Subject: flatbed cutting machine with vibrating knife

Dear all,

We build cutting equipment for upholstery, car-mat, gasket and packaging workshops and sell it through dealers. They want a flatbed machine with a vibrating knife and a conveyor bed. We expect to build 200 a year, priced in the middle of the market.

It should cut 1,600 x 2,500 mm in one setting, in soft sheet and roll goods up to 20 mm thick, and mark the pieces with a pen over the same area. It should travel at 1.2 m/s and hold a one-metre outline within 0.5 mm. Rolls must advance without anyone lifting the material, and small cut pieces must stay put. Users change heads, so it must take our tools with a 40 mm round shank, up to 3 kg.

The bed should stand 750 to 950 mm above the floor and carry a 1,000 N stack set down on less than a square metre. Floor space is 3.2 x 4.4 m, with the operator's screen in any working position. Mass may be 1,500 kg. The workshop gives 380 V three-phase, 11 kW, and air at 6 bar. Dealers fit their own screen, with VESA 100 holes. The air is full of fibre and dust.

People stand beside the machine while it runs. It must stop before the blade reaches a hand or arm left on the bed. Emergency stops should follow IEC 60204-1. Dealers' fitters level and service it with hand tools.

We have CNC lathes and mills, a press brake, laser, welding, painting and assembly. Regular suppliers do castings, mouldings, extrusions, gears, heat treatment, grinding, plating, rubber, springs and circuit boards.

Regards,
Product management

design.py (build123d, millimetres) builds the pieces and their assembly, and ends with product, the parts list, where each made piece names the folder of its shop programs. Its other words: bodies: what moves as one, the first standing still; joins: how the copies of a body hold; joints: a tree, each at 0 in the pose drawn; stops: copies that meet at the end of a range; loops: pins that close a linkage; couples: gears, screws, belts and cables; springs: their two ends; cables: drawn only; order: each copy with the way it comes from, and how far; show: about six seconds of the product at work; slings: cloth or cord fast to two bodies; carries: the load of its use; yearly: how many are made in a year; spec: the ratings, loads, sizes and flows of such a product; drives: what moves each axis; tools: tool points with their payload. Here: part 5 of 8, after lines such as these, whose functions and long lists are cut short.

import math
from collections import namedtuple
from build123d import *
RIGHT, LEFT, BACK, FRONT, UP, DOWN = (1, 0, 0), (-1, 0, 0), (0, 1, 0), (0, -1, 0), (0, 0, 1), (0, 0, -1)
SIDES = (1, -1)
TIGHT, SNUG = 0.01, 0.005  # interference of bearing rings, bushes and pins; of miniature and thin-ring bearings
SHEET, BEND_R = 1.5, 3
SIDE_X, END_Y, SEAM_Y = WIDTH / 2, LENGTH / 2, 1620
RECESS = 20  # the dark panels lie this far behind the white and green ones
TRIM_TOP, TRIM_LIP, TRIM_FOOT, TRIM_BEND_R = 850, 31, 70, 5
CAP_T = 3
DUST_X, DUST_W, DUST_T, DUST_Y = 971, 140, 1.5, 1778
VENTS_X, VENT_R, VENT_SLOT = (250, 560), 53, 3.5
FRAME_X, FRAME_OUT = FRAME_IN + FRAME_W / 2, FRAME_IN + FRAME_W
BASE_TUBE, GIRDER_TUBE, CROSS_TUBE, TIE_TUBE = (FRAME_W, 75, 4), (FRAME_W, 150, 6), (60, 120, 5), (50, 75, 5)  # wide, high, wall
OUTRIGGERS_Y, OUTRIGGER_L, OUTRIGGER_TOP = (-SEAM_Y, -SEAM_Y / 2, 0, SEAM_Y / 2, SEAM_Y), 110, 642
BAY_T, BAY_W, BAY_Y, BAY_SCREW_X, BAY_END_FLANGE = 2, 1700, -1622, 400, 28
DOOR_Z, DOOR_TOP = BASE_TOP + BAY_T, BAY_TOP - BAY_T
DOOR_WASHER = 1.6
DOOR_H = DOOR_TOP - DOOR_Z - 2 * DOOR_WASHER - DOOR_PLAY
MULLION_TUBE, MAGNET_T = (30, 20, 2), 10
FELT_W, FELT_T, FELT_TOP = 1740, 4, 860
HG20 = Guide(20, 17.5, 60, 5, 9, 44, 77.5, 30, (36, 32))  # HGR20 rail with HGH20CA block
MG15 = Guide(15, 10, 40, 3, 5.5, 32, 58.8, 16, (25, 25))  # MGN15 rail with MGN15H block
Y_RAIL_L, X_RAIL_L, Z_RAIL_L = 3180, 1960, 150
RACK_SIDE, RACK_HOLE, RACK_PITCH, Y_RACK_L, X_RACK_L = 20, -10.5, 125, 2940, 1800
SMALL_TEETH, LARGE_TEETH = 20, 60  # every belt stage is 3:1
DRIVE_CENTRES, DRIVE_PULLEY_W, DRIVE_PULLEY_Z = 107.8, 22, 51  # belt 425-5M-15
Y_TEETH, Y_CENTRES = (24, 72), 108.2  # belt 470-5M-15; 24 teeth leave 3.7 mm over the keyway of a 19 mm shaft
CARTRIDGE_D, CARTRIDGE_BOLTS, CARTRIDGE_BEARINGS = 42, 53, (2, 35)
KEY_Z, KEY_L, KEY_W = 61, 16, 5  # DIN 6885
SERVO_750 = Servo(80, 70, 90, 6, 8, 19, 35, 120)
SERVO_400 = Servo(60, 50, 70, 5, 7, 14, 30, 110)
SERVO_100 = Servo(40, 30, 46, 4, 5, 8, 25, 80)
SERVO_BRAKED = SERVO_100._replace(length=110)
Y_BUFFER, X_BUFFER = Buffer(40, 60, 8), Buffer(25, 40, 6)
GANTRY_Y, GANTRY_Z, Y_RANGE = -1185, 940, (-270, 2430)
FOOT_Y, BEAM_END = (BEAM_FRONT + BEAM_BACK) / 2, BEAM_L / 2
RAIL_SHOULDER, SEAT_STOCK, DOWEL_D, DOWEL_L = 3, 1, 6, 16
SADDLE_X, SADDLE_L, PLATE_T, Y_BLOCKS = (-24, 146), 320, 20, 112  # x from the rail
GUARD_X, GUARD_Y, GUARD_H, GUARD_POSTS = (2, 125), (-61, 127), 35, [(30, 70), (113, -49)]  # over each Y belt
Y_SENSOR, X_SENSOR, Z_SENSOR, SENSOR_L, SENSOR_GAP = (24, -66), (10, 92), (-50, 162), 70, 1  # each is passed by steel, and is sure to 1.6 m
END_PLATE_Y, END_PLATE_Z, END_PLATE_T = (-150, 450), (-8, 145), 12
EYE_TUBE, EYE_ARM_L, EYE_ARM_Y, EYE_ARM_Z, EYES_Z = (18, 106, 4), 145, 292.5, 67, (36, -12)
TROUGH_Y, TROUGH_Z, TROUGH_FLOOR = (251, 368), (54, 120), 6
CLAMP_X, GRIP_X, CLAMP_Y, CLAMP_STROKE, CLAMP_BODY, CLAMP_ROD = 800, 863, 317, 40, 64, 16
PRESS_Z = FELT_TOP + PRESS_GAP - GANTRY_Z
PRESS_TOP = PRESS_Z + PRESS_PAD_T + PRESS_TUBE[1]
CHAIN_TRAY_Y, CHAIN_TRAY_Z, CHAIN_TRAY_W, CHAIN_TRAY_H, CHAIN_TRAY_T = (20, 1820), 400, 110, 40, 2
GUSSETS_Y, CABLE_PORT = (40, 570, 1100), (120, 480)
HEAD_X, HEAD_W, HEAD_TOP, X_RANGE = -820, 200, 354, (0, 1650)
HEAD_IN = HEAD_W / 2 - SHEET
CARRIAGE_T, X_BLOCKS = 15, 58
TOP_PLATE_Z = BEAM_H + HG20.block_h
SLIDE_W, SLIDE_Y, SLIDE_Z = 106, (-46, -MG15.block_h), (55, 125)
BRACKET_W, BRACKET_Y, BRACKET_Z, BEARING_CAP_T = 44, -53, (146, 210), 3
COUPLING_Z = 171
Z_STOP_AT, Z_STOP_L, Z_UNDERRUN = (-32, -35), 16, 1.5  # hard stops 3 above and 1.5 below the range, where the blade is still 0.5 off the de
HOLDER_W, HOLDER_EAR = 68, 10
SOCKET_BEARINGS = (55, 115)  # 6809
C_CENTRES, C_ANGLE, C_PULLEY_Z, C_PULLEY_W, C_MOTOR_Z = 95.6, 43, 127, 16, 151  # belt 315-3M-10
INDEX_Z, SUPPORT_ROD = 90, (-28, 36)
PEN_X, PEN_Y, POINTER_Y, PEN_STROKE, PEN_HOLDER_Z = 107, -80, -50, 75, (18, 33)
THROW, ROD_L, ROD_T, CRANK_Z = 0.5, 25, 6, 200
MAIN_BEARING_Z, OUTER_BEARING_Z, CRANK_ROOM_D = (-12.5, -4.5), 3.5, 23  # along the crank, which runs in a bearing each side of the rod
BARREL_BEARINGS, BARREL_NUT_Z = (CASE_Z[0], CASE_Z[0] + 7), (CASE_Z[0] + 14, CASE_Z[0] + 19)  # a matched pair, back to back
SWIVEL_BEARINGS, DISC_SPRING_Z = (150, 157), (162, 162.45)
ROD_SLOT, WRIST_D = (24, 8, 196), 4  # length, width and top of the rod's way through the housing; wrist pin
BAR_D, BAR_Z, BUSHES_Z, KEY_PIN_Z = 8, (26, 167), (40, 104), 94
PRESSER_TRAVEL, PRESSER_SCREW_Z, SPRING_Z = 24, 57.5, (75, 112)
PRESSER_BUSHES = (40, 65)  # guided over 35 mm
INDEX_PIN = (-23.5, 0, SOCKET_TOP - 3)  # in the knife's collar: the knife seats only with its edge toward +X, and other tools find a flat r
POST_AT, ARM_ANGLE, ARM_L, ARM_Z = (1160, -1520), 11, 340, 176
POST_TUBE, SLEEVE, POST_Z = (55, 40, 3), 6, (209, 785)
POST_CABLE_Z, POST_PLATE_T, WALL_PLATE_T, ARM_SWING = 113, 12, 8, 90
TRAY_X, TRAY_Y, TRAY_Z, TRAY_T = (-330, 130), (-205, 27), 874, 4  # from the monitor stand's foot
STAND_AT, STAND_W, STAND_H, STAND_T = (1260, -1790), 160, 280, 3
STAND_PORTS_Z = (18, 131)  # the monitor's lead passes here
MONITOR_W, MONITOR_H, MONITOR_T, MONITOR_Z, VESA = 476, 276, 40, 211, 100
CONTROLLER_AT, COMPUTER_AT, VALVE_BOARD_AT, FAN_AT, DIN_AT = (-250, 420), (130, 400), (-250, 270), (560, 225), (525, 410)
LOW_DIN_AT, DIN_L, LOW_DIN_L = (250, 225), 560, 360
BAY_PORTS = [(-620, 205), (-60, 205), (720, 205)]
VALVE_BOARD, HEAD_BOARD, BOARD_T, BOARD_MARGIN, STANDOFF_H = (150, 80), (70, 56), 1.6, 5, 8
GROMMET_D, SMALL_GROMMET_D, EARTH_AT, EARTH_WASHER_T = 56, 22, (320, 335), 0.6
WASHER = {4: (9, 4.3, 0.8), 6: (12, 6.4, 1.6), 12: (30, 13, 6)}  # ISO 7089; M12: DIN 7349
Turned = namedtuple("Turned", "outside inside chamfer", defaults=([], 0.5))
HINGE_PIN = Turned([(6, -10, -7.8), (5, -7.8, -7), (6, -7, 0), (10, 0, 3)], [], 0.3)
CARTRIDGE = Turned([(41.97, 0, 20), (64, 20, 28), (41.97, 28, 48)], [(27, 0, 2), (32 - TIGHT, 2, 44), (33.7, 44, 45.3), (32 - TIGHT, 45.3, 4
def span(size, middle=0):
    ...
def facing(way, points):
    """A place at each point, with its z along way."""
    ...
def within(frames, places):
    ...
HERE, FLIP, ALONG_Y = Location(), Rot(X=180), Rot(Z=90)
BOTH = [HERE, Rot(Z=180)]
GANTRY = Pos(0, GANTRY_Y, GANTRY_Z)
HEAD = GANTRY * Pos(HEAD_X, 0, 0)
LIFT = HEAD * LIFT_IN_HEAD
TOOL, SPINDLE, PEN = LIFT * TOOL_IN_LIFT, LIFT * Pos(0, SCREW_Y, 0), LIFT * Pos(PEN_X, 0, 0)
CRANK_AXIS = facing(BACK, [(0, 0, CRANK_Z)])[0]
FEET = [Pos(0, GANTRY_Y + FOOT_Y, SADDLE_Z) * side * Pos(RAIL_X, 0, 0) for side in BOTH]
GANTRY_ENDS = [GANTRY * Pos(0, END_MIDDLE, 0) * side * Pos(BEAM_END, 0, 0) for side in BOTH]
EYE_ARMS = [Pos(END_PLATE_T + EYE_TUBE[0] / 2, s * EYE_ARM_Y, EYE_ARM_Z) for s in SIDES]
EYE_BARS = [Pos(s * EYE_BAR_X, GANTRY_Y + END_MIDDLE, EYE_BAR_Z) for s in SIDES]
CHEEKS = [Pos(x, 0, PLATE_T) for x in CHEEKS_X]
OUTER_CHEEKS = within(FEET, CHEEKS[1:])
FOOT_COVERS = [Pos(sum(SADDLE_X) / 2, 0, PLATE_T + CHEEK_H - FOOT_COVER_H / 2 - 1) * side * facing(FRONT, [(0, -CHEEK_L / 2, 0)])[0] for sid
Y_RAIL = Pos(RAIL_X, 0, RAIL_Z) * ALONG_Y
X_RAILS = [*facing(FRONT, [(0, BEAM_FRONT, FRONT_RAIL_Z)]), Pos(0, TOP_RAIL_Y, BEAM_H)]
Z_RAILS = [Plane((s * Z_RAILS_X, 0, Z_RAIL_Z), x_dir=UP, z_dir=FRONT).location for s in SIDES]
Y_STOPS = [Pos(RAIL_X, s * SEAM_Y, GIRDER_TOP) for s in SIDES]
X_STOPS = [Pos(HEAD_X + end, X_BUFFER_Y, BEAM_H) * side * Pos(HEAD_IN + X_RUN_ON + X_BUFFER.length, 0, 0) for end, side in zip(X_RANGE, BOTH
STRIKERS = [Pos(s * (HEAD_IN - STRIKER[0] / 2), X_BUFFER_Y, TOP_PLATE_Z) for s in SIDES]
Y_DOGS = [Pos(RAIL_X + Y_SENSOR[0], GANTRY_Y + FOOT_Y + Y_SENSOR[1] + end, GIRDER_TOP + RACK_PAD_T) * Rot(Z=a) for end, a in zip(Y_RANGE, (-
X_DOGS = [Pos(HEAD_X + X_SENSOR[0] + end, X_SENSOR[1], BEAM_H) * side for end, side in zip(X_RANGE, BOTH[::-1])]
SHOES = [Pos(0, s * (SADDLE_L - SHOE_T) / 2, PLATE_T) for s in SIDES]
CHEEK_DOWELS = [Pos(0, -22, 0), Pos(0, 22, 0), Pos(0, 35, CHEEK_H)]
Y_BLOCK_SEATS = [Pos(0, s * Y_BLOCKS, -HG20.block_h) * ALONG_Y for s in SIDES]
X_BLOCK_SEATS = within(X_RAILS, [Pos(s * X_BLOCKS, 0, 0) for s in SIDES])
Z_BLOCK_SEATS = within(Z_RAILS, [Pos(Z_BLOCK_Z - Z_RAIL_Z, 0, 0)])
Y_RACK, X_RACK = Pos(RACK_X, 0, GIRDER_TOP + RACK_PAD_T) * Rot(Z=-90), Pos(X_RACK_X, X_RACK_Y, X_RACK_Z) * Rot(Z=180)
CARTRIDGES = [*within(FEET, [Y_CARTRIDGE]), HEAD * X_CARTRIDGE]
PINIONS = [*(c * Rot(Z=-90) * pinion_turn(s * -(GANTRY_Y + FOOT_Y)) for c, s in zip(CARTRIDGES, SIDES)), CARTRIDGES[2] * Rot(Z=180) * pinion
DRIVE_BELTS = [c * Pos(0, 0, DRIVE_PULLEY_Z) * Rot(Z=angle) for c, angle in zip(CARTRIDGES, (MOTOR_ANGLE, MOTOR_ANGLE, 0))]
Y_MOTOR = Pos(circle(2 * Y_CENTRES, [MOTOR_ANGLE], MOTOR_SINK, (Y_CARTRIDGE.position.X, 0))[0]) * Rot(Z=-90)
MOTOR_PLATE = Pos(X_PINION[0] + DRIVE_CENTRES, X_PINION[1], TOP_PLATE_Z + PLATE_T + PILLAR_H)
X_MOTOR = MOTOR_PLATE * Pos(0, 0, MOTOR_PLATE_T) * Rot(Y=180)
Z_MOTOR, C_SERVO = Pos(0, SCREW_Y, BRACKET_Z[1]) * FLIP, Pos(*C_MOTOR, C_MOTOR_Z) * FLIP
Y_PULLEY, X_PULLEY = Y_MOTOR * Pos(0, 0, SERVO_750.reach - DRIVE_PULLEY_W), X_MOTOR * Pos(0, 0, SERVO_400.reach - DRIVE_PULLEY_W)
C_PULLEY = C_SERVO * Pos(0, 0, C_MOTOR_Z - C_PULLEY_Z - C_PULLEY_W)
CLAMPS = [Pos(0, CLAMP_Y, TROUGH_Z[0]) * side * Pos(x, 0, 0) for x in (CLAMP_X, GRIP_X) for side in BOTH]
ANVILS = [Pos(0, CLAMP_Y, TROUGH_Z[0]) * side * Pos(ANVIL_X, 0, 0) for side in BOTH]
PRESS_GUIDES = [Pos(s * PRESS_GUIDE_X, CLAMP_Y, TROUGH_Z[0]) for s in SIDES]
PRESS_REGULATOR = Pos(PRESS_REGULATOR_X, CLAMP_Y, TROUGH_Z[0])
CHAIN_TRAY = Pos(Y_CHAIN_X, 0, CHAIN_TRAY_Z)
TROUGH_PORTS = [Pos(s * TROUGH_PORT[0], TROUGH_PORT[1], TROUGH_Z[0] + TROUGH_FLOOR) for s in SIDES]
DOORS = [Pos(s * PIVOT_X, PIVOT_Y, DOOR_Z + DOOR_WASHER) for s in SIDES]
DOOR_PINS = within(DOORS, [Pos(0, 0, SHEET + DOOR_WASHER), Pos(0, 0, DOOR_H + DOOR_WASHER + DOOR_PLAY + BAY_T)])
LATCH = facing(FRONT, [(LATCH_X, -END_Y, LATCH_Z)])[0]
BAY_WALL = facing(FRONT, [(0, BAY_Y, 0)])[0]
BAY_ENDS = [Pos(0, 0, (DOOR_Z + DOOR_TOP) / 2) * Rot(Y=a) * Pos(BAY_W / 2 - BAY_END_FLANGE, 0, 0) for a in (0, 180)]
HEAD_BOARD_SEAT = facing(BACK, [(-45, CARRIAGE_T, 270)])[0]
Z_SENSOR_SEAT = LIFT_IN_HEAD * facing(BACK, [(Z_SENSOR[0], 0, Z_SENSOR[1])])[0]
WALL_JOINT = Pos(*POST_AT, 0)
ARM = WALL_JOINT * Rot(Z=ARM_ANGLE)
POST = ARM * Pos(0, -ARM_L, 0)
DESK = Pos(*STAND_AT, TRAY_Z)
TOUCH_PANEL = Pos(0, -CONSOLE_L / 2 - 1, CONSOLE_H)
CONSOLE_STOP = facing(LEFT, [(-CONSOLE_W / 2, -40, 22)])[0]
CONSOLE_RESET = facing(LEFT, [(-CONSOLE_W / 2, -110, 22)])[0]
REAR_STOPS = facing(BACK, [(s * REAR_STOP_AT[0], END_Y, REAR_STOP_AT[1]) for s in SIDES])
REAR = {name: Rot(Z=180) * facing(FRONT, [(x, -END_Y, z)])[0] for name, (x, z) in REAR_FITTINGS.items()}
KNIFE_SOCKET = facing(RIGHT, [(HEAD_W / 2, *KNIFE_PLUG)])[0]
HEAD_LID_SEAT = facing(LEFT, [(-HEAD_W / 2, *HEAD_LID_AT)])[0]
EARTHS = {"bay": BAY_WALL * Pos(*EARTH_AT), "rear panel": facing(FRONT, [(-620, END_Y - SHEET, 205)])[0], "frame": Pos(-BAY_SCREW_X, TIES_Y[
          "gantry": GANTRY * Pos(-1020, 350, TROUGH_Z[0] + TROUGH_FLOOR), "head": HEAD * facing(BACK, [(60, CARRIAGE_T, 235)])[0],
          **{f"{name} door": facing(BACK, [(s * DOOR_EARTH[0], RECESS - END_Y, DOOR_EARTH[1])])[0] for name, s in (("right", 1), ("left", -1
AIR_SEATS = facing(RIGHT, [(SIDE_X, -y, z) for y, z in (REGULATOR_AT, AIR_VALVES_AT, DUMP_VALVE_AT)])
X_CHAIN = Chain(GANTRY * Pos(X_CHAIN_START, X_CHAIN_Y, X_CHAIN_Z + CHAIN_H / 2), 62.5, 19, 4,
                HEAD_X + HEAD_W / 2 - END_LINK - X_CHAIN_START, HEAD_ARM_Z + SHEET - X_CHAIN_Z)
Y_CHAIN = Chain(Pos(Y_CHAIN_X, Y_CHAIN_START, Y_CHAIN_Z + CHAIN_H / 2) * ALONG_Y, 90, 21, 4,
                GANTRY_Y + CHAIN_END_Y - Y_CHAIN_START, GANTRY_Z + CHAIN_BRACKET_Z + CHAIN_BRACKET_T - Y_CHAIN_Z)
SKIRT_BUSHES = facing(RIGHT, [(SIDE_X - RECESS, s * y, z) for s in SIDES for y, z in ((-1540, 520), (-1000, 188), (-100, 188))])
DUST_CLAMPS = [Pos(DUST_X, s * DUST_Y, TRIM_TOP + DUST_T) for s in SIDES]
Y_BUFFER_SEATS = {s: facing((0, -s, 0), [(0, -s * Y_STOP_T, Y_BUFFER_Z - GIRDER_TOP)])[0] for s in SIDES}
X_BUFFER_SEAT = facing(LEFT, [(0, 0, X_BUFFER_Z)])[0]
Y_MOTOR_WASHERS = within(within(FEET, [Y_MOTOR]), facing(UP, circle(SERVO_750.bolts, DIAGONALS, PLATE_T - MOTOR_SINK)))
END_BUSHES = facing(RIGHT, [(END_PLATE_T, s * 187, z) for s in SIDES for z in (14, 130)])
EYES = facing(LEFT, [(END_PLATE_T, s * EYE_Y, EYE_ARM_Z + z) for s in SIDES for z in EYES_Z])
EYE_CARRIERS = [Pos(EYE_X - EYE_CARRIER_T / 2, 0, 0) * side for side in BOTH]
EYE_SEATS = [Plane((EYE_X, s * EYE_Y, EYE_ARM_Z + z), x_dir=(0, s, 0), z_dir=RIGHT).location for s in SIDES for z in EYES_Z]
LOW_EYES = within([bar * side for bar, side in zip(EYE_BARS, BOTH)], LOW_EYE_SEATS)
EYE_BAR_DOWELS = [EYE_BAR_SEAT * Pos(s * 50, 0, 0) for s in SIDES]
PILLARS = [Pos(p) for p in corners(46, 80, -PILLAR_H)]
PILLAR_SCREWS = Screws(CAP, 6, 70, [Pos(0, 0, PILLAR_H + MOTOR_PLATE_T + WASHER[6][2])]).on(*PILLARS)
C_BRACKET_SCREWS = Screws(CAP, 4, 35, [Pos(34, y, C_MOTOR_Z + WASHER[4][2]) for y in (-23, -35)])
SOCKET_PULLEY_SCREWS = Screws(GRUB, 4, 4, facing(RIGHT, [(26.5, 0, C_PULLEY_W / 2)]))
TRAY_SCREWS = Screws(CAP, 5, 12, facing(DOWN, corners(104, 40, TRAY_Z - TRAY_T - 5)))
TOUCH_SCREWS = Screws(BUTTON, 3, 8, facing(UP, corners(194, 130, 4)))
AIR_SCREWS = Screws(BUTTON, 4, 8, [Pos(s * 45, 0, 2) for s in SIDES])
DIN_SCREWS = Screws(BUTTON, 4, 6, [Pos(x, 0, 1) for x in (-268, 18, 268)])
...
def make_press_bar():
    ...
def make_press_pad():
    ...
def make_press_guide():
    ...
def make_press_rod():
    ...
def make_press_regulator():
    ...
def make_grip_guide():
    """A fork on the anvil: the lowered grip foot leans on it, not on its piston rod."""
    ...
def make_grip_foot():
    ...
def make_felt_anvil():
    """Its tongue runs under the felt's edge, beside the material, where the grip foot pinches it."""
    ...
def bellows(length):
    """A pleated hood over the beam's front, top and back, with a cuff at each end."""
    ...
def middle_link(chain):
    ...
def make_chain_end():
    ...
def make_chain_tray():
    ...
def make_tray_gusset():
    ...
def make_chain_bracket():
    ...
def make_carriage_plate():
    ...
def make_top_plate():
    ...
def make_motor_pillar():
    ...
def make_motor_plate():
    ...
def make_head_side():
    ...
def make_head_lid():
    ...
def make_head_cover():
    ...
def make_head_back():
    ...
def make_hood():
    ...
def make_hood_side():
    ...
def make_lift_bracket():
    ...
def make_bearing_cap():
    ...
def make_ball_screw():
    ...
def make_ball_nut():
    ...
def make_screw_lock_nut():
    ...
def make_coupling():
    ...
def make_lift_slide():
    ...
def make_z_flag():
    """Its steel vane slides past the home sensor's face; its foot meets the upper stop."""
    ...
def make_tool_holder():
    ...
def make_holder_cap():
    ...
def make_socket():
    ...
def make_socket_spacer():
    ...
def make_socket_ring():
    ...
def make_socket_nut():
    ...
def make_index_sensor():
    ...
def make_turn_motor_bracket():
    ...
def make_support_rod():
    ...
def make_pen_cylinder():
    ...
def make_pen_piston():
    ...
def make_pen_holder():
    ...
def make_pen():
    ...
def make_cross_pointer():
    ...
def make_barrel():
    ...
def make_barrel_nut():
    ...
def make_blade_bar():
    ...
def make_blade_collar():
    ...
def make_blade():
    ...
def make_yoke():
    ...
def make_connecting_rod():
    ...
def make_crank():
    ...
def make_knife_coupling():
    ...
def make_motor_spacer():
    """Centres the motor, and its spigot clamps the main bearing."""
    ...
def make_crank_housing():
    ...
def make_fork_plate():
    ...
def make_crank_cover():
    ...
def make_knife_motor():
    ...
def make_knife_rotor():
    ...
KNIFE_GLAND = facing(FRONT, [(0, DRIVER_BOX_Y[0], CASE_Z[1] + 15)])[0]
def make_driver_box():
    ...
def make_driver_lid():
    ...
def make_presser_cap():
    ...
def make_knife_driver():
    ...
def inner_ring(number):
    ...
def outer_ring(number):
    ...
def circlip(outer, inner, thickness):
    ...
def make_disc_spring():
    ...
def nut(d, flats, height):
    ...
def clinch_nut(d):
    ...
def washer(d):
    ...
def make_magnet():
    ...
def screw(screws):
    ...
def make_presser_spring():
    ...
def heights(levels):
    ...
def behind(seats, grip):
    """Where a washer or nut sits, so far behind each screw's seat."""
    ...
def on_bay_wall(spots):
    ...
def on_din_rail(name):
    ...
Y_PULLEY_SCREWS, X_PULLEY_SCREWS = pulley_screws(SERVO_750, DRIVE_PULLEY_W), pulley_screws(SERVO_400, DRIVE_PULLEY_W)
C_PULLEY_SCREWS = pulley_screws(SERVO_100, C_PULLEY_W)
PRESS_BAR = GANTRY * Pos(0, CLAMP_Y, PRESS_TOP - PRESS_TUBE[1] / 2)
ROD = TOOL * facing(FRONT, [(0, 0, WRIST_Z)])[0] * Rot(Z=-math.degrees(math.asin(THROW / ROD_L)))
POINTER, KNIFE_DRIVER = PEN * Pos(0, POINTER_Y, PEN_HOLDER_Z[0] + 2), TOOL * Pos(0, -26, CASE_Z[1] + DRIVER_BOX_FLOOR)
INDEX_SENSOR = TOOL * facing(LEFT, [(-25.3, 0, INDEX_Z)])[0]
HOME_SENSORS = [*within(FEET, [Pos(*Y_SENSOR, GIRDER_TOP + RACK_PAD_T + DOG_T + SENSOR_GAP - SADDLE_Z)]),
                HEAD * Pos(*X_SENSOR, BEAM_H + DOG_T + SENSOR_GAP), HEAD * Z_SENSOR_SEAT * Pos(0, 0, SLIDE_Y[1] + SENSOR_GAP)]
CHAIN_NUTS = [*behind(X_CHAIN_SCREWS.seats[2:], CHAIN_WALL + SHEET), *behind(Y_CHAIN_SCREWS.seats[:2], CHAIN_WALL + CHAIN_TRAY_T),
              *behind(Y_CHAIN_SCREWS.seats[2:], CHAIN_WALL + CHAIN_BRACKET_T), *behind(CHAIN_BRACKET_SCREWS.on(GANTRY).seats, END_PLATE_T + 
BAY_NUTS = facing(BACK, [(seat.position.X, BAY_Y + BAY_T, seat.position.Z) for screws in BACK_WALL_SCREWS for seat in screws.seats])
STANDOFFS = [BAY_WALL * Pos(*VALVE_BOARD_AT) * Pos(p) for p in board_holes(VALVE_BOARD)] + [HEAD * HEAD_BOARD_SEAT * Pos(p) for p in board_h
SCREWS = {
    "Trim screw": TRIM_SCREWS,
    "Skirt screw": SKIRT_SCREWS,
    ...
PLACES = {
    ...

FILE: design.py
    "Corner cap": within(BOTH, [Pos(0, 0, TRIM_TOP - CAP_T / 2) * Rot(Y=a) for a in (0, 180)]),
    "Side cover": BOTH,
    "Cover stay": within(BOTH, [Pos(0, y, 0) for y in OUTRIGGERS_Y]),
    "Panel rib": [Pos(RECESS + SHEET - SIDE_X, y, 0) for y in GUSSETS_Y],
    "Right panel": [HERE],
    "Left panel": BOTH[1:],
    "Skirt": BOTH,
    "Post skirt": [HERE],
    "Air skirt": BOTH[1:],
    "Skirt ledge": within(BOTH, [Pos(SIDE_X - (RECESS + SHEET) / 2, 0, 0) * turn for turn in BOTH[::-1]]),
    "Weld bush": within(BOTH, SKIRT_BUSHES) + within(GANTRY_ENDS, END_BUSHES) + [EARTHS["right door"] * FLIP, EARTHS["left door"] * FLIP],
    "Dust band": within(BOTH, [Pos(DUST_X, 0, TRIM_TOP)]),
    "Band clamp": within(BOTH, DUST_CLAMPS),
    "Band bar": within(BOTH, DUST_CLAMPS),
    "Chain tray": [CHAIN_TRAY],
    "Tray gusset": [Pos(RECESS - SIDE_X, y, CHAIN_TRAY_Z) for y in GUSSETS_Y],
    "Air regulator": [BOTH[1] * AIR_SEATS[0]],
    "Air valves": [BOTH[1] * AIR_SEATS[1]],
    "Dump valve": [BOTH[1] * AIR_SEATS[2]],
    "Air nut": behind(AIR_SCREWS.on(*AIR_SEATS).on(BOTH[1]).seats, 2 + SHEET),
    # Doors and electrical bay
    "Bay": [HERE],
    "Bay end": BAY_ENDS,
    "Mullion": [Pos(0, SHEET + MAGNET_T + MULLION_TUBE[1] / 2 - END_Y, (DOOR_Z + DOOR_TOP) / 2)],
    "Right door": DOORS[:1],
    "Left door": DOORS[1:],
    "Door tab": [Pos(0, SHEET - END_Y, 220)],
    "Vent mat": facing(BACK, [(s * x, SHEET - END_Y, DOOR_Z + DOOR_WASHER + DOOR_H / 2) for s in SIDES for x in VENTS_X]),
    "Hinge pin": DOOR_PINS,
    "Hinge washer": within(DOORS, heights([-DOOR_WASHER, SHEET, DOOR_H])),
    "Hinge clip": within(DOOR_PINS, [Pos(0, 0, HINGE_PIN.outside[1][1] + 0.05) * ALONG_Y]),
    "Magnet": facing(BACK, [(s * 7, SHEET - END_Y, 440) for s in SIDES]),
    "Latch": [LATCH],
    "Latch handle": [LATCH],
    "Latch cam": [LATCH],
    "Y drive": on_bay_wall(BAY_UNITS["Y drive"][1]),
    "X drive": on_bay_wall(BAY_UNITS["X drive"][1]),
    "Head drive": on_bay_wall(BAY_UNITS["Head drive"][1]),
    "Controller": on_bay_wall([CONTROLLER_AT]),
    "Computer": on_bay_wall([COMPUTER_AT]),
    "DIN rail": on_bay_wall([DIN_AT]),
    "Low DIN rail": on_bay_wall([LOW_DIN_AT]),
    "Terminal strip": on_din_rail("Terminal strip"),
    "Power supply": on_din_rail("Power supply"),
    "Safety relay": on_din_rail("Safety relay"),
    "Contactor": on_din_rail("Contactor"),
    "Breaker": on_din_rail("Breaker"),
    "Branch breaker": on_din_rail("Branch breaker"),
    "Overload trip": on_din_rail("Overload trip"),
    "Fuse block": on_din_rail("Fuse block"),
    "Beam relay": on_din_rail("Beam relay"),
    "Blower relay": on_din_rail("Blower relay"),
    "Bay nut": BAY_NUTS,
    "Small nut": behind(STANDOFFS[:4], BAY_T) + behind(TOUCH_SCREWS.on(DESK * TOUCH_PANEL).seats, 4 + SHEET),
    "Fan": on_bay_wall([FAN_AT]),
    "Fan guard": [BAY_WALL * Pos(*FAN_AT, 25)],
    "Valve board": [BAY_WALL * Pos(*VALVE_BOARD_AT, STANDOFF_H)],
    "Head board": [HEAD * HEAD_BOARD_SEAT * Pos(0, 0, STANDOFF_H)],
    "Standoff": STANDOFFS,
    "Earth nut": behind([EARTHS["bay"]], BAY_T) + behind([EARTHS["rear panel"]], SHEET),
    "Earth lock washer": list(EARTHS.values()),
    "Small grommet": [Pos(FRAME_OUT + POST_STUB_L / 2, POST_AT[1], POST_CABLE_Z + BASE_TUBE[1] / 2), *within([DESK], facing(BACK, [(0, STAND_T, STAND_PORTS_Z[0])]))],
    "Grommet": on_bay_wall(BAY_PORTS) + facing(LEFT, [(RECESS - SIDE_X, *CABLE_PORT)]) + within([GANTRY], TROUGH_PORTS),
    "Stop button": [DESK * CONSOLE_STOP, *REAR_STOPS],
    "Reset button": [DESK * CONSOLE_RESET],
    "Main switch": [REAR["Main switch"]],
    "Mains gland": [REAR["Mains gland"]],
    "Gland nut": [REAR["Mains gland"]],
    "Knife plug": [HEAD * KNIFE_SOCKET],
    "Panel nut": [DESK * CONSOLE_STOP, REAR["Main switch"], REAR_STOPS[0], HEAD * KNIFE_SOCKET, REAR_STOPS[1], DESK * CONSOLE_RESET],
    # Monitor post
    "Wall joint": [WALL_JOINT],
    "Wall joint head": [ARM],
    "Post elbow": [POST],
    "Post coupling": [POST],
    "Arm tube": [ARM * Pos(0, -ARM_L / 2, ARM_Z)],
    "Post tube": [POST * Pos(0, 0, sum(POST_Z) / 2)],
    "Keyboard tray": [DESK],
    "Tray nut": behind(TRAY_SCREWS.on(POST).seats, 5 + TRAY_T),
    "Console": [DESK * TOUCH_PANEL],
    "Monitor stand": [DESK],
    "Touch panel": [DESK * TOUCH_PANEL],
    "Monitor": [DESK * Pos(0, 0, MONITOR_Z)],
    # Guides and rack drives: right, left, head
    "Y rail": within(BOTH, [Y_RAIL]),
    "X rail": within([GANTRY], X_RAILS),
    "Z rail": within([LIFT], Z_RAILS),
    "Y block": within(FEET, Y_BLOCK_SEATS),
    "X block": within([HEAD], X_BLOCK_SEATS),
    "Z block": within([LIFT], Z_BLOCK_SEATS),
    "Y rack": within(BOTH, [Y_RACK]),
    "X rack": [GANTRY * X_RACK],
    "Buffer": within(BOTH, [stop * Y_BUFFER_SEATS[s] for s, stop in zip(SIDES, Y_STOPS)]),
    "X buffer": within([GANTRY], within(X_STOPS, [X_BUFFER_SEAT])),
    "Y stop": within(BOTH, Y_STOPS[:1]),
    "Mirrored Y stop": within(BOTH, Y_STOPS[1:]),
    "X stop": within([GANTRY], X_STOPS),
    "Striker": within([HEAD], STRIKERS),
    "Limit dog": within(BOTH, Y_DOGS) + within([GANTRY], X_DOGS),
    "Cartridge": CARTRIDGES,
    "Pinion shaft": PINIONS,
    "Pinion bearing outer": within(CARTRIDGES, heights(CARTRIDGE_BEARINGS)),
    "Pinion bearing inner": within(CARTRIDGES, heights(CARTRIDGE_BEARINGS)),
    "Cartridge clip": within(CARTRIDGES, heights([CARTRIDGE.inside[2][1]])),
    "Bearing spacer": CARTRIDGES,
    "Pulley spacer": CARTRIDGES,
    "Key": within(PINIONS, heights([KEY_Z])),
    "Large pulley": within(PINIONS[2:], heights([DRIVE_PULLEY_Z])),
    "Y large pulley": within(PINIONS[:2], heights([DRIVE_PULLEY_Z])),
    "Pulley washer": within(PINIONS, heights([DRIVE_PULLEY_Z + DRIVE_PULLEY_W])),
    "Drive belt": DRIVE_BELTS[2:],
    "Y belt": DRIVE_BELTS[:2],
    "Y pulley": within(FEET, [Y_PULLEY]),
    "X pulley": [HEAD * X_PULLEY],
    "Y motor": within(FEET, [Y_MOTOR]),
    "Y rotor": within(FEET, [Y_MOTOR]),
    "X motor": [HEAD * X_MOTOR],
    "X rotor": [HEAD * X_MOTOR],
    "Home sensor": HOME_SENSORS,
    "Sensor nut": [*within(FEET, [Pos(*Y_SENSOR, 0) * FLIP]), HEAD * Pos(*X_SENSOR, TOP_PLATE_Z + PLATE_T), HEAD * Z_SENSOR_SEAT * Pos(0, 0, CARRIAGE_T)],
    # Gantry
    "Saddle": FEET,
    "Slot washer": Y_MOTOR_WASHERS + behind(PILLAR_SCREWS.on(HEAD * MOTOR_PLATE).seats, 0),
    "Slot nut": within(Y_MOTOR_WASHERS, heights(WASHER[6][2:])),
    "Belt guard": FEET,
    "Band shoe": within(FEET, SHOES),
    "Guard post": within(FEET, [Pos(*at, PLATE_T) for at in GUARD_POSTS]),
    "Cheek": within(FEET, CHEEKS),
    "Cheek dowel": within(within(FEET, within(CHEEKS, CHEEK_DOWELS)) + within(OUTER_CHEEKS, EYE_BAR_DOWELS), heights([-DOWEL_L / 2])),
    "Foot cover": within(FEET, FOOT_COVERS),
    "Beam": [GANTRY],
    "End plate": [GANTRY * Pos(x, 0, 0) for x in (BEAM_END, -BEAM_END - END_PLATE_T)],
    "End cover": GANTRY_ENDS,
    "Sensor arm": within(GANTRY_ENDS, EYE_ARMS[:1]),
    "Mirrored sensor arm": within(GANTRY_ENDS, EYE_ARMS[1:]),
    "Sensor arm cap": within(GANTRY_ENDS, [arm * Pos(0, s * (EYE_ARM_L + CAP_T) / 2, 0) for arm, s in zip(EYE_ARMS, SIDES)]),
    "Safety eye": within(GANTRY_ENDS, EYE_SEATS) + LOW_EYES,
    "Eye bar": EYE_BARS,
    "Eye carrier": within(GANTRY_ENDS, EYE_CARRIERS),
    "Eye window": within(GANTRY_ENDS, EYES),
    "Chain trough": [GANTRY],
    "Chain bracket": [GANTRY],
    "Clamp cylinder": within([GANTRY], CLAMPS),
    "Clamp piston": within([GANTRY], CLAMPS),
    "Press bar": [PRESS_BAR],
    "Press pad": [GANTRY * Pos(0, CLAMP_Y, PRESS_Z)],
    "Press guide": within([GANTRY], PRESS_GUIDES),

    "Press rod": within([GANTRY], within(PRESS_GUIDES, heights([PRESS_TOP - TROUGH_Z[0]]))),
    "Press regulator": [GANTRY * PRESS_REGULATOR],
    "Grip foot": within([GANTRY], within(CLAMPS[2:], heights([PRESS_TOP - TROUGH_Z[0]]))),
    "Felt anvil": within([GANTRY], ANVILS),
    "Grip guide": within([GANTRY], ANVILS),
    # Head
    "Carriage plate": [HEAD],
    "Top plate": [HEAD],
    "Motor pillar": within([HEAD * MOTOR_PLATE], PILLARS),
    "Motor plate": [HEAD * MOTOR_PLATE],
    "Head cover": [HEAD],
    "Head side": [HEAD],
    "Head lid": [HEAD * HEAD_LID_SEAT],
    "Head back": [HEAD],
    "Chain nut": CHAIN_NUTS,
    "Hood": [HEAD],
    "Hood side": [HEAD * Pos(x, 0, 0) for x in (HEAD_W / 2, -HEAD_IN)],
    "Lift bracket": [LIFT],
    "Bearing cap": [LIFT],
    "Screw bearing outer": within([SPINDLE], heights([BRACKET_Z[0], BRACKET_Z[0] + 7])),
    "Screw bearing inner": within([SPINDLE], heights([BRACKET_Z[0], BRACKET_Z[0] + 7])),
    "Ball screw": [SPINDLE],
    "Ball nut": [SPINDLE],
    "Screw lock nut": [SPINDLE * Pos(0, 0, BRACKET_Z[0] + 14)],
    "Coupling": [SPINDLE * Pos(0, 0, COUPLING_Z)],
    "Z motor": [LIFT * Z_MOTOR],
    "Z rotor": [LIFT * Z_MOTOR],
    "Lift slide": [LIFT],
    "Z flag": [LIFT],
    "Z stop": [LIFT * Pos(*Z_STOP_AT, BRACKET_Z[0]) * FLIP],
    "Tool holder": [TOOL],
    "Holder cap": [TOOL],
    "Socket": [TOOL],
    "Socket bearing outer": within([TOOL], heights(SOCKET_BEARINGS)),
    "Socket bearing inner": within([TOOL], heights(SOCKET_BEARINGS)),
    "Socket spacer": [TOOL],
    "Socket ring": [TOOL],
    "Socket nut": [TOOL],
    "Index pin": [TOOL * Pos(INDEX_PIN)],
    "Socket pulley": [TOOL * Pos(0, 0, C_PULLEY_Z)],
    "C pulley": [LIFT * C_PULLEY],
    "C belt": [TOOL * Pos(0, 0, C_PULLEY_Z) * Rot(Z=C_ANGLE)],
    "C motor": [LIFT * C_SERVO],
    "C rotor": [LIFT * C_SERVO],
    "Turn motor bracket": [LIFT],
    "Turn bracket washer": behind(C_BRACKET_SCREWS.on(LIFT).seats, 0),
    "Index sensor": [INDEX_SENSOR],
    "Index sensor nut": within([TOOL], facing(LEFT, [(-HOLDER_W / 2, 0, INDEX_Z)])),
    "Support rod": [TOOL * Pos(*SUPPORT_ROD, SLIDE_Z[1])],
    "Pen cylinder": [PEN],
    "Pen piston": [PEN],
    "Pen holder": [PEN],
    "Pen": [PEN * Pos(0, PEN_Y, FELT_TOP + PEN_STROKE - GANTRY_Z)],
    "Cross pointer": [POINTER],
    # Oscillating knife
    "Barrel": [TOOL],
    "Guide bush": within([TOOL], heights(BUSHES_Z)),
    "Barrel bearing outer": within([TOOL], heights(BARREL_BEARINGS)),
    "Barrel bearing inner": within([TOOL], heights(BARREL_BEARINGS)),
    "Barrel nut": [TOOL],
    "Blade bar": [TOOL],
    "Key pin": within([TOOL], facing(RIGHT, [(-BAR_D / 2, 0, KEY_PIN_Z)])),
    "Blade": within([TOOL], heights([THROW])),
    "Blade collar": [TOOL],
    "Yoke": [TOOL],
    "Swivel bearing outer": within([TOOL], heights(SWIVEL_BEARINGS)),
    "Swivel bearing inner": within([TOOL], heights(SWIVEL_BEARINGS)),
    "Wrist pin": [ROD * Pos(0, 0, -9)],
    "Wrist bush": [ROD],
    "Swivel spring": within([TOOL], heights(DISC_SPRING_Z[:1])),
    "Swivel nut": within([TOOL], heights(DISC_SPRING_Z[1:])),
    "Connecting rod": [ROD],
    "Crank bearing outer": [ROD * Pos(0, ROD_L, -ROD_T / 2)],
    "Crank bearing inner": [ROD * Pos(0, ROD_L, -ROD_T / 2)],
    "Crank": [TOOL * CRANK_AXIS],
    "Main bearing outer": within([TOOL * CRANK_AXIS], heights(MAIN_BEARING_Z[:1])),
    "Main bearing inner": within([TOOL * CRANK_AXIS], heights(MAIN_BEARING_Z[:1])),
    "Cover bearing outer": within([TOOL * CRANK_AXIS], heights([OUTER_BEARING_Z])),
    "Cover bearing inner": within([TOOL * CRANK_AXIS], heights([OUTER_BEARING_Z])),
    "Crank housing": [TOOL],
    "Fork plate": [TOOL],
    "Crank cover": [TOOL * CRANK_AXIS],
    "Knife coupling": [TOOL * CRANK_AXIS],
    "Motor spacer": [TOOL * CRANK_AXIS],
    "Knife motor": [TOOL * CRANK_AXIS],
    "Knife rotor": [TOOL * CRANK_AXIS],
    "Driver box": [TOOL],
    "Driver lid": [TOOL],
    "Knife driver": [KNIFE_DRIVER],
    "Knife gland": [TOOL * KNIFE_GLAND],
    "Presser cap": [TOOL],
    "Presser bush": within([TOOL], heights(PRESSER_BUSHES)),
    "Presser spring": within([TOOL], heights(SPRING_Z[:1])),
    **{name: screws.seats for name, screws in SCREWS.items()},
}


def copies(name, piece):
    return [place * piece for place in PLACES[name]]


def fasteners(name):
    return copies(name, screw(SCREWS[name]))


if __name__ == "__main__":
    assembly = Compound(children=[
        *copies("Right bellows", bellows(BEAM_END - HEAD_X - HEAD_W / 2)),  # Right bellows
        *copies("Left bellows", bellows(BEAM_END + HEAD_X - HEAD_W / 2)),  # Left bellows
        *copies("X link", middle_link(X_CHAIN)),  # X link
        *copies("Y link", middle_link(Y_CHAIN)),  # Y link
        *copies("Chain end", make_chain_end()),  # Chain end
        *copies("Base rail", make_base_rail()),  # Base rail
        *copies("Tie", make_tie()),  # Tie
        *copies("Bearer", make_bearer()),  # Bearer
        *copies("Leg", make_leg()),  # Leg
        *copies("Foot plate", make_foot_plate()),  # Foot plate
        *copies("Side beam", make_side_beam()),  # Side beam
        *copies("Cross beam", make_cross_beam()),  # Cross beam
        *copies("Way guard", make_way_guard()),  # Way guard
        *copies("End rail", make_end_rail()),  # End rail
        *copies("Outrigger", make_outrigger()),  # Outrigger
        *copies("Rail pad", make_rail_pad()),  # Rail pad
        *copies("Rack pad", make_rack_pad()),  # Rack pad
        *copies("Bearing pad", make_bearing_pad()),  # Bearing pad
        *copies("Draw block", make_draw_block()),  # Draw block
        *copies("Draw lug", make_draw_lug()),  # Draw lug
        *copies("Post stub", make_post_stub()),  # Post stub
        *copies("Post plate", make_post_plate()),  # Post plate
        *copies("Manifold", make_manifold()),  # Manifold
        *copies("Manifold cap", make_manifold_cap()),  # Manifold cap
        *copies("Levelling foot", make_levelling_foot()),  # Levelling foot
        *copies("Foot nut", nut(20, 30, 10)),  # Foot nut
        *copies("Deck floor", make_deck_floor()),  # Deck floor
        *copies("Deck side", make_deck_side()),  # Deck side
        *copies("Deck end", make_deck_end()),  # Deck end
        *copies("Deck rib", make_deck_rib()),  # Deck rib
        *copies("Deck post", make_deck_post()),  # Deck post
        *copies("Deck plate", make_deck_plate()),  # Deck plate
        *copies("Deck jack", make_deck_jack()),  # Deck jack
        *copies("Zone valve", make_zone_valve()),  # Zone valve
        *copies("Valve seal", make_valve_seal()),  # Valve seal
        *copies("Relief valve", make_relief_valve()),  # Relief valve
        *copies("Cross pipe", make_cross_pipe()),  # Cross pipe
        *copies("Drop pipe", make_drop_pipe()),  # Drop pipe
        *copies("Side pipe", make_side_pipe()),  # Side pipe
        *copies("Inlet pipe", make_inlet_pipe()),  # Inlet pipe
        *copies("Pipe elbow", make_pipe_elbow()),  # Pipe elbow
        *copies("Pipe clip", make_pipe_clip()),  # Pipe clip
        *copies("Blower", make_blower()),  # Blower
        *copies("Air filter", make_air_filter()),  # Air filter
        *copies("Filter lid", make_filter_lid()),  # Filter lid
        *copies("Silencer", make_silencer()),  # Silencer
        *copies("Blower hose", make_blower_hose()),  # Blower hose
        *copies("Hose clip", make_hose_clip()),  # Hose clip
        *copies("Rubber mount", make_rubber_mount()),  # Rubber mount
        *copies("Mount nut", nut(8, 13, 6.8)),  # Mount nut
        *copies("Roller tube", make_roller_tube()),  # Roller tube
        *copies("Roller disc", make_roller_disc()),  # Roller disc
        *copies("Roller stub", make_roller_stub()),  # Roller stub
        *copies("Pillow block", make_pillow_block()),  # Pillow block
        *copies("Pillow insert", make_pillow_insert()),  # Pillow insert
        *copies("Pillow washer", washer(12)),  # Pillow washer
        *copies("Shoulder screw", make_shoulder_screw()),  # Shoulder screw
        *copies("Jack nut", nut(10, 16, 8.4)),  # Jack nut
        *copies("Idler shell", make_idler_shell()),  # Idler shell
        *copies("Idler axle", make_idler_axle()),  # Idler axle
        *copies("Idler bracket", make_idler_bracket()),  # Idler bracket
        *copies("Felt", make_felt()),  # Felt
        *copies("Front panel", make_front_panel()),  # Front panel
        *copies("Rear panel", make_rear_panel()),  # Rear panel
        *copies("Exhaust stub", make_exhaust_stub()),  # Exhaust stub
        *copies("Filter hatch", make_filter_hatch()),  # Filter hatch
        *copies("Hatch nut", clinch_nut(4)),  # Hatch nut
        *copies("Corner ledge", make_corner_ledge()),  # Corner ledge
        *copies("End band", make_end_band()),  # End band
        *copies("Surround", make_surround()),  # Surround
        *copies("Rear surround", make_rear_surround()),  # Rear surround
        *copies("Corner cap", make_corner_cap()),  # Corner cap
        *copies("Side cover", make_side_cover()),  # Side cover
        *copies("Cover stay", make_cover_stay()),  # Cover stay
        *copies("Panel rib", make_panel_rib()),  # Panel rib
        *copies("Right panel", make_right_panel()),  # Right panel
        *copies("Left panel", make_left_panel()),  # Left panel
        *copies("Skirt", make_skirt()),  # Skirt
        *copies("Post skirt", make_post_skirt()),  # Post skirt
        *copies("Air skirt", make_air_skirt()),  # Air skirt
        *copies("Skirt ledge", make_skirt_ledge()),  # Skirt ledge
        *copies("Weld bush", make_weld_bush()),  # Weld bush
        *copies("Dust band", make_dust_band()),  # Dust band
        *copies("Band clamp", make_band_clamp()),  # Band clamp
        *copies("Band bar", make_band_bar()),  # Band bar
        *copies("Chain tray", make_chain_tray()),  # Chain tray
        *copies("Tray gusset", make_tray_gusset()),  # Tray gusset
        *copies("Air regulator", make_air_regulator()),  # Air regulator
        *copies("Air valves", make_air_valves()),  # Air valves
        *copies("Dump valve", make_dump_valve()),  # Dump valve
        *copies("Air nut", clinch_nut(4)),  # Air nut
        *copies("Bay", make_bay()),  # Bay
        *copies("Bay end", make_bay_end()),  # Bay end
        *copies("Mullion", make_mullion()),  # Mullion
        *copies("Right door", make_right_door()),  # Right door
        *copies("Left door", make_left_door()),  # Left door
        *copies("Door tab", make_door_tab()),  # Door tab
        *copies("Vent mat", make_vent_mat()),  # Vent mat
        *copies("Hinge pin", make_hinge_pin()),  # Hinge pin
        *copies("Hinge washer", plain_ring(12, 6.4, (0, DOOR_WASHER))),  # Hinge washer
        *copies("Hinge clip", circlip(11, 5, 0.7)),  # Hinge clip
        *copies("Magnet", make_magnet()),  # Magnet
        *copies("Latch", make_latch()),  # Latch
        *copies("Latch handle", make_latch_handle()),  # Latch handle
        *copies("Latch cam", make_latch_cam()),  # Latch cam
        *copies("Y drive", bay_unit(BAY_UNITS["Y drive"][0])),  # Y drive
        *copies("X drive", bay_unit(BAY_UNITS["X drive"][0])),  # X drive
        *copies("Head drive", bay_unit(BAY_UNITS["Head drive"][0])),  # Head drive
        *copies("Controller", bay_unit(BAY_UNITS["Controller"][0])),  # Controller
        *copies("Computer", bay_unit(BAY_UNITS["Computer"][0])),  # Computer
        *copies("DIN rail", din_rail(DIN_L, DIN_SCREWS)),  # DIN rail
        *copies("Low DIN rail", din_rail(LOW_DIN_L, LOW_DIN_SCREWS)),  # Low DIN rail
        *copies("Terminal strip", din_unit(DIN_UNITS["Terminal strip"])),  # Terminal strip
        *copies("Power supply", din_unit(DIN_UNITS["Power supply"])),  # Power supply
        *copies("Safety relay", din_unit(DIN_UNITS["Safety relay"])),  # Safety relay
        *copies("Contactor", din_unit(DIN_UNITS["Contactor"])),  # Contactor
        *copies("Breaker", din_unit(DIN_UNITS["Breaker"])),  # Breaker
        *copies("Branch breaker", din_unit(DIN_UNITS["Branch breaker"])),  # Branch breaker
        *copies("Overload trip", din_unit(DIN_UNITS["Overload trip"])),  # Overload trip
        *copies("Fuse block", din_unit(DIN_UNITS["Fuse block"])),  # Fuse block
        *copies("Beam relay", din_unit(DIN_UNITS["Beam relay"])),  # Beam relay
        *copies("Blower relay", din_unit(DIN_UNITS["Blower relay"])),  # Blower relay
        *copies("Bay nut", clinch_nut(4)),  # Bay nut
        *copies("Small nut", clinch_nut(3)),  # Small nut
        *copies("Fan", make_fan()),  # Fan
        *copies("Fan guard", make_fan_guard()),  # Fan guard
        *copies("Valve board", make_valve_board()),  # Valve board
        *copies("Head board", make_head_board()),  # Head board
        *copies("Standoff", standoff(3, STANDOFF_H)),  # Standoff
        *copies("Earth nut", clinch_nut(5)),  # Earth nut
        *copies("Earth lock washer", plain_ring(10, 5.3, (0, EARTH_WASHER_T))),  # Earth lock washer
        *copies("Small grommet", grommet(SMALL_GROMMET_D)),  # Small grommet
        *copies("Grommet", grommet(GROMMET_D)),  # Grommet
        *copies("Stop button", make_stop_button()),  # Stop button
        *copies("Reset button", make_reset_button()),  # Reset button
        *copies("Main switch", make_main_switch()),  # Main switch
        *copies("Mains gland", gland(25, 14)),  # Mains gland
        *copies("Gland nut", panel_nut(25)),  # Gland nut
        *copies("Knife plug", make_knife_plug()),  # Knife plug
        *copies("Panel nut", panel_nut(22)),  # Panel nut
        *copies("Wall joint", make_wall_joint()),  # Wall joint
        *copies("Wall joint head", make_wall_joint_head()),  # Wall joint head
        *copies("Post elbow", make_post_elbow()),  # Post elbow
        *copies("Post coupling", make_post_coupling()),  # Post coupling
        *copies("Arm tube", make_arm_tube()),  # Arm tube
        *copies("Post tube", make_post_tube()),  # Post tube
        *copies("Keyboard tray", make_keyboard_tray()),  # Keyboard tray
        *copies("Tray nut", clinch_nut(5)),  # Tray nut
        *copies("Console", make_console()),  # Console
        *copies("Monitor stand", make_monitor_stand()),  # Monitor stand
        *copies("Touch panel", make_touch_panel()),  # Touch panel
        *copies("Monitor", make_monitor()),  # Monitor
        *copies("Y rail", guide_rail(HG20, Y_RAIL_L)),  # Y rail
        *copies("X rail", guide_rail(HG20, X_RAIL_L)),  # X rail
        *copies("Z rail", guide_rail(MG15, Z_RAIL_L)),  # Z rail
        *copies("Y block", guide_block(HG20)),  # Y block
        *copies("X block", guide_block(HG20)),  # X block
        *copies("Z block", guide_block(MG15)),  # Z block
        *copies("Y rack", rack(Y_RACK_L)),  # Y rack
        *copies("X rack", rack(X_RACK_L)),  # X rack
        *copies("Buffer", buffer(Y_BUFFER)),  # Buffer
        *copies("X buffer", buffer(X_BUFFER)),  # X buffer
        *copies("Y stop", make_y_stop()),  # Y stop
        *copies("Mirrored Y stop", make_mirrored_y_stop()),  # Mirrored Y stop
        *copies("X stop", make_x_stop()),  # X stop
        *copies("Striker", make_striker()),  # Striker
        *copies("Limit dog", make_limit_dog()),  # Limit dog
        *copies("Cartridge", make_cartridge()),  # Cartridge
        *copies("Pinion shaft", make_pinion_shaft()),  # Pinion shaft
        *copies("Pinion bearing outer", outer_ring("6002")),  # Pinion bearing outer
        *copies("Pinion bearing inner", inner_ring("6002")),  # Pinion bearing inner
        *copies("Cartridge clip", circlip(33.6, 28, 1.2)),  # Cartridge clip
        *copies("Bearing spacer", make_bearing_spacer()),  # Bearing spacer
        *copies("Pulley spacer", make_pulley_spacer()),  # Pulley spacer
        *copies("Key", make_key()),  # Key
        *copies("Large pulley", pulley(LARGE_TEETH, 5, DRIVE_PULLEY_W, 15)),  # Large pulley
        *copies("Y large pulley", pulley(Y_TEETH[1], 5, DRIVE_PULLEY_W, 15)),  # Y large pulley
        *copies("Pulley washer", make_pulley_washer()),  # Pulley washer
        *copies("Drive belt", timing_belt(5, DRIVE_CENTRES, 15, DRIVE_PULLEY_W)),  # Drive belt
        *copies("Y belt", timing_belt(5, Y_CENTRES, 15, DRIVE_PULLEY_W, Y_TEETH)),  # Y belt
        *copies("Y pulley", pulley(Y_TEETH[0], 5, DRIVE_PULLEY_W, SERVO_750.shaft, Y_PULLEY_SCREWS)),  # Y pulley
        *copies("X pulley", pulley(SMALL_TEETH, 5, DRIVE_PULLEY_W, SERVO_400.shaft, X_PULLEY_SCREWS)),  # X pulley
        *copies("Y motor", servo_case(SERVO_750)),  # Y motor
        *copies("Y rotor", servo_rotor(SERVO_750)),  # Y rotor
        *copies("X motor", servo_case(SERVO_400)),  # X motor
        *copies("X rotor", servo_rotor(SERVO_400)),  # X rotor
        *copies("Home sensor", make_home_sensor()),  # Home sensor
        *copies("Sensor nut", nut(8, 13, 4)),  # Sensor nut
        *copies("Saddle", make_saddle()),  # Saddle
        *copies("Slot washer", washer(6)),  # Slot washer
        *copies("Slot nut", nut(6, 10, 5.2)),  # Slot nut
        *copies("Belt guard", make_belt_guard()),  # Belt guard
        *copies("Band shoe", make_band_shoe()),  # Band shoe
        *copies("Guard post", standoff(4, GUARD_H)),  # Guard post
        *copies("Cheek", make_cheek()),  # Cheek
        *copies("Cheek dowel", plain_turned(Turned([(DOWEL_D, 0, DOWEL_L)]))),  # Cheek dowel
        *copies("Foot cover", make_foot_cover()),  # Foot cover
        *copies("Beam", make_beam()),  # Beam
        *copies("End plate", make_end_plate()),  # End plate
        *copies("End cover", make_end_cover()),  # End cover
        *copies("Sensor arm", make_sensor_arm()),  # Sensor arm
        *copies("Mirrored sensor arm", make_mirrored_sensor_arm()),  # Mirrored sensor arm
        *copies("Sensor arm cap", make_sensor_arm_cap()),  # Sensor arm cap
        *copies("Safety eye", make_safety_eye()),  # Safety eye
        *copies("Eye bar", make_eye_bar()),  # Eye bar
        *copies("Eye carrier", make_eye_carrier()),  # Eye carrier
        *copies("Eye window", make_eye_window()),  # Eye window
        *copies("Chain trough", make_chain_trough()),  # Chain trough
        *copies("Chain bracket", make_chain_bracket()),  # Chain bracket
        *copies("Clamp cylinder", make_clamp_cylinder()),  # Clamp cylinder
        *copies("Clamp piston", make_clamp_piston()),  # Clamp piston
        *copies("Press bar", make_press_bar()),  # Press bar
        *copies("Press pad", make_press_pad()),  # Press pad
        *copies("Press guide", make_press_guide()),  # Press guide
        *copies("Press rod", make_press_rod()),  # Press rod
        *copies("Press regulator", make_press_regulator()),  # Press regulator
        *copies("Grip foot", make_grip_foot()),  # Grip foot
        *copies("Felt anvil", make_felt_anvil()),  # Felt anvil
        *copies("Grip guide", make_grip_guide()),  # Grip guide
        *copies("Carriage plate", make_carriage_plate()),  # Carriage plate
        *copies("Top plate", make_top_plate()),  # Top plate
        *copies("Motor pillar", make_motor_pillar()),  # Motor pillar
        *copies("Motor plate", make_motor_plate()),  # Motor plate
        *copies("Head cover", make_head_cover()),  # Head cover
        *copies("Head side", make_head_side()),  # Head side
        *copies("Head lid", make_head_lid()),  # Head lid
        *copies("Head back", make_head_back()),  # Head back
        *copies("Chain nut", clinch_nut(5)),  # Chain nut
        *copies("Hood", make_hood()),  # Hood
        *copies("Hood side", make_hood_side()),  # Hood side
        *copies("Lift bracket", make_lift_bracket()),  # Lift bracket
        *copies("Bearing cap", make_bearing_cap()),  # Bearing cap
        *copies("Screw bearing outer", outer_ring("708")),  # Screw bearing outer
        *copies("Screw bearing inner", inner_ring("708")),  # Screw bearing inner
        *copies("Ball screw", make_ball_screw()),  # Ball screw
        *copies("Ball nut", make_ball_nut()),  # Ball nut
        *copies("Screw lock nut", make_screw_lock_nut()),  # Screw lock nut
        *copies("Coupling", make_coupling()),  # Coupling
        *copies("Z motor", servo_case(SERVO_BRAKED)),  # Z motor
        *copies("Z rotor", servo_rotor(SERVO_BRAKED)),  # Z rotor
        *copies("Lift slide", make_lift_slide()),  # Lift slide
        *copies("Z flag", make_z_flag()),  # Z flag
        *copies("Z stop", standoff(6, Z_STOP_L)),  # Z stop
        *copies("Tool holder", make_tool_holder()),  # Tool holder
        *copies("Holder cap", make_holder_cap()),  # Holder cap
        *copies("Socket", make_socket()),  # Socket
        *copies("Socket bearing outer", outer_ring("6809")),  # Socket bearing outer
        *copies("Socket bearing inner", inner_ring("6809")),  # Socket bearing inner
        *copies("Socket spacer", make_socket_spacer()),  # Socket spacer
        *copies("Socket ring", make_socket_ring()),  # Socket ring
        *copies("Socket nut", make_socket_nut()),  # Socket nut
        *copies("Index pin", plain_turned(Turned([(3, 0, 8)], [], 0.3))),  # Index pin
        *copies("Socket pulley", pulley(LARGE_TEETH, 3, C_PULLEY_W, 45, SOCKET_PULLEY_SCREWS, keyed=False)),  # Socket pulley
        *copies("C pulley", pulley(SMALL_TEETH, 3, C_PULLEY_W, SERVO_100.shaft, C_PULLEY_SCREWS)),  # C pulley
        *copies("C belt", timing_belt(3, C_CENTRES, 10, C_PULLEY_W)),  # C belt
        *copies("C motor", servo_case(SERVO_100)),  # C motor
        *copies("C rotor", servo_rotor(SERVO_100)),  # C rotor
        *copies("Turn motor bracket", make_turn_motor_bracket()),  # Turn motor bracket
        *copies("Turn bracket washer", washer(4)),  # Turn bracket washer
        *copies("Index sensor", make_index_sensor()),  # Index sensor
        *copies("Index sensor nut", nut(5, 8, 2.5)),  # Index sensor nut
        *copies("Support rod", make_support_rod()),  # Support rod
        *copies("Pen cylinder", make_pen_cylinder()),  # Pen cylinder
        *copies("Pen piston", make_pen_piston()),  # Pen piston
        *copies("Pen holder", make_pen_holder()),  # Pen holder
        *copies("Pen", make_pen()),  # Pen
        *copies("Cross pointer", make_cross_pointer()),  # Cross pointer
        *copies("Barrel", make_barrel()),  # Barrel
        *copies("Guide bush", plain_ring(12 + 4 * TIGHT, BAR_D + 0.04, (0, 12))),  # Guide bush
        *copies("Barrel bearing outer", outer_ring("71806")),  # Barrel bearing outer
        *copies("Barrel bearing inner", inner_ring("71806")),  # Barrel bearing inner
        *copies("Barrel nut", make_barrel_nut()),  # Barrel nut
        *copies("Blade bar", make_blade_bar()),  # Blade bar
        *copies("Key pin", plain_turned(Turned([(3, 0, 14)], [], 0.3))),  # Key pin
        *copies("Blade", make_blade()),  # Blade
        *copies("Blade collar", make_blade_collar()),  # Blade collar
        *copies("Yoke", make_yoke()),  # Yoke
        *copies("Swivel bearing outer", outer_ring("724")),  # Swivel bearing outer
        *copies("Swivel bearing inner", inner_ring("724")),  # Swivel bearing inner
        *copies("Wrist pin", plain_turned(Turned([(WRIST_D, 0, 18)], [], 0.4))),  # Wrist pin
        *copies("Wrist bush", plain_ring(7 + 3 * TIGHT, WRIST_D + 0.03, span(6))),  # Wrist bush
        *copies("Swivel spring", make_disc_spring()),  # Swivel spring
        *copies("Swivel nut", nut(4, 7, 3.2)),  # Swivel nut
        *copies("Connecting rod", make_connecting_rod()),  # Connecting rod
        *copies("Crank bearing outer", outer_ring("606")),  # Crank bearing outer
        *copies("Crank bearing inner", inner_ring("606")),  # Crank bearing inner
        *copies("Crank", make_crank()),  # Crank
        *copies("Main bearing outer", outer_ring("6000")),  # Main bearing outer
        *copies("Main bearing inner", inner_ring("6000")),  # Main bearing inner
        *copies("Cover bearing outer", outer_ring("624")),  # Cover bearing outer
        *copies("Cover bearing inner", inner_ring("624")),  # Cover bearing inner
        *copies("Crank housing", make_crank_housing()),  # Crank housing
        *copies("Fork plate", make_fork_plate()),  # Fork plate
        *copies("Crank cover", make_crank_cover()),  # Crank cover
        *copies("Knife coupling", make_knife_coupling()),  # Knife coupling
        *copies("Motor spacer", make_motor_spacer()),  # Motor spacer
        *copies("Knife motor", make_knife_motor()),  # Knife motor
        *copies("Knife rotor", make_knife_rotor()),  # Knife rotor
        *copies("Driver box", make_driver_box()),  # Driver box
        *copies("Driver lid", make_driver_lid()),  # Driver lid
        *copies("Knife driver", make_knife_driver()),  # Knife driver
        *copies("Knife gland", gland(12, 6)),  # Knife gland
        *copies("Presser cap", make_presser_cap()),  # Presser cap
        *copies("Presser bush", plain_ring(24 + 6 * TIGHT, 22.04, (0, 10))),  # Presser bush
        *copies("Presser spring", make_presser_spring()),  # Presser spring
        *fasteners("Trim screw"),  # Trim screw
        *fasteners("Skirt screw"),  # Skirt screw
        *fasteners("Band screw"),  # Band screw
        *fasteners("Panel screw"),  # Panel screw
        *fasteners("Hatch screw"),  # Hatch screw
        *fasteners("Dust band screw"),  # Dust band screw
        *fasteners("Band draw screw"),  # Band draw screw
        *fasteners("Bay screw"),  # Bay screw
        *fasteners("Latch screw"),  # Latch screw
        *fasteners("Cam screw"),  # Cam screw
        *fasteners("Unit screw"),  # Unit screw
        *fasteners("Earth stud"),  # Earth stud
        *fasteners("DIN screw"),  # DIN screw
        *fasteners("Fan screw"),  # Fan screw
        *fasteners("Board screw"),  # Board screw
        *fasteners("Air screw"),  # Air screw
        *fasteners("Deck screw"),  # Deck screw
        *fasteners("Valve screw"),  # Valve screw
        *fasteners("Pipe clip screw"),  # Pipe clip screw
        *fasteners("Pillow screw"),  # Pillow screw
        *fasteners("Draw screw"),  # Draw screw
        *fasteners("Insert set screw"),  # Insert set screw
        *fasteners("Idler screw"),  # Idler screw
        *fasteners("Jack screw"),  # Jack screw
        *fasteners("Wall screw"),  # Wall screw
        *fasteners("Arm set screw"),  # Arm set screw
        *fasteners("Post set screw"),  # Post set screw
        *fasteners("Tray screw"),  # Tray screw
        *fasteners("Monitor screw"),  # Monitor screw
        *fasteners("Touch panel screw"),  # Touch panel screw
        *fasteners("Y rail screw"),  # Y rail screw
        *fasteners("X rail screw"),  # X rail screw
        *fasteners("Z rail screw"),  # Z rail screw
        *fasteners("Y rack screw"),  # Y rack screw
        *fasteners("X rack screw"),  # X rack screw
        *fasteners("Dog screw"),  # Dog screw
        *fasteners("Y stop screw"),  # Y stop screw
        *fasteners("X stop screw"),  # X stop screw
        *fasteners("Saddle screw"),  # Saddle screw

        *fasteners("Shoe screw"),  # Shoe screw
        *fasteners("Cheek screw"),  # Cheek screw
        *fasteners("Beam screw"),  # Beam screw
        *fasteners("Foot cover screw"),  # Foot cover screw
        *fasteners("Y cartridge screw"),  # Y cartridge screw
        *fasteners("X cartridge screw"),  # X cartridge screw
        *fasteners("Pulley screw"),  # Pulley screw
        *fasteners("Y motor screw"),  # Y motor screw
        *fasteners("Guard screw"),  # Guard screw
        *fasteners("X motor screw"),  # X motor screw
        *fasteners("Z motor screw"),  # Z motor screw
        *fasteners("C motor screw"),  # C motor screw
        *fasteners("Y set screw"),  # Y set screw
        *fasteners("X set screw"),  # X set screw
        *fasteners("C set screw"),  # C set screw
        *fasteners("End plate screw"),  # End plate screw
        *fasteners("Trough screw"),  # Trough screw
        *fasteners("Sensor arm screw"),  # Sensor arm screw
        *fasteners("Eye screw"),  # Eye screw
        *fasteners("End cover screw"),  # End cover screw
        *fasteners("Chain bracket screw"),  # Chain bracket screw
        *fasteners("Y chain screw"),  # Y chain screw
        *fasteners("X chain screw"),  # X chain screw
        *fasteners("Cylinder screw"),  # Cylinder screw
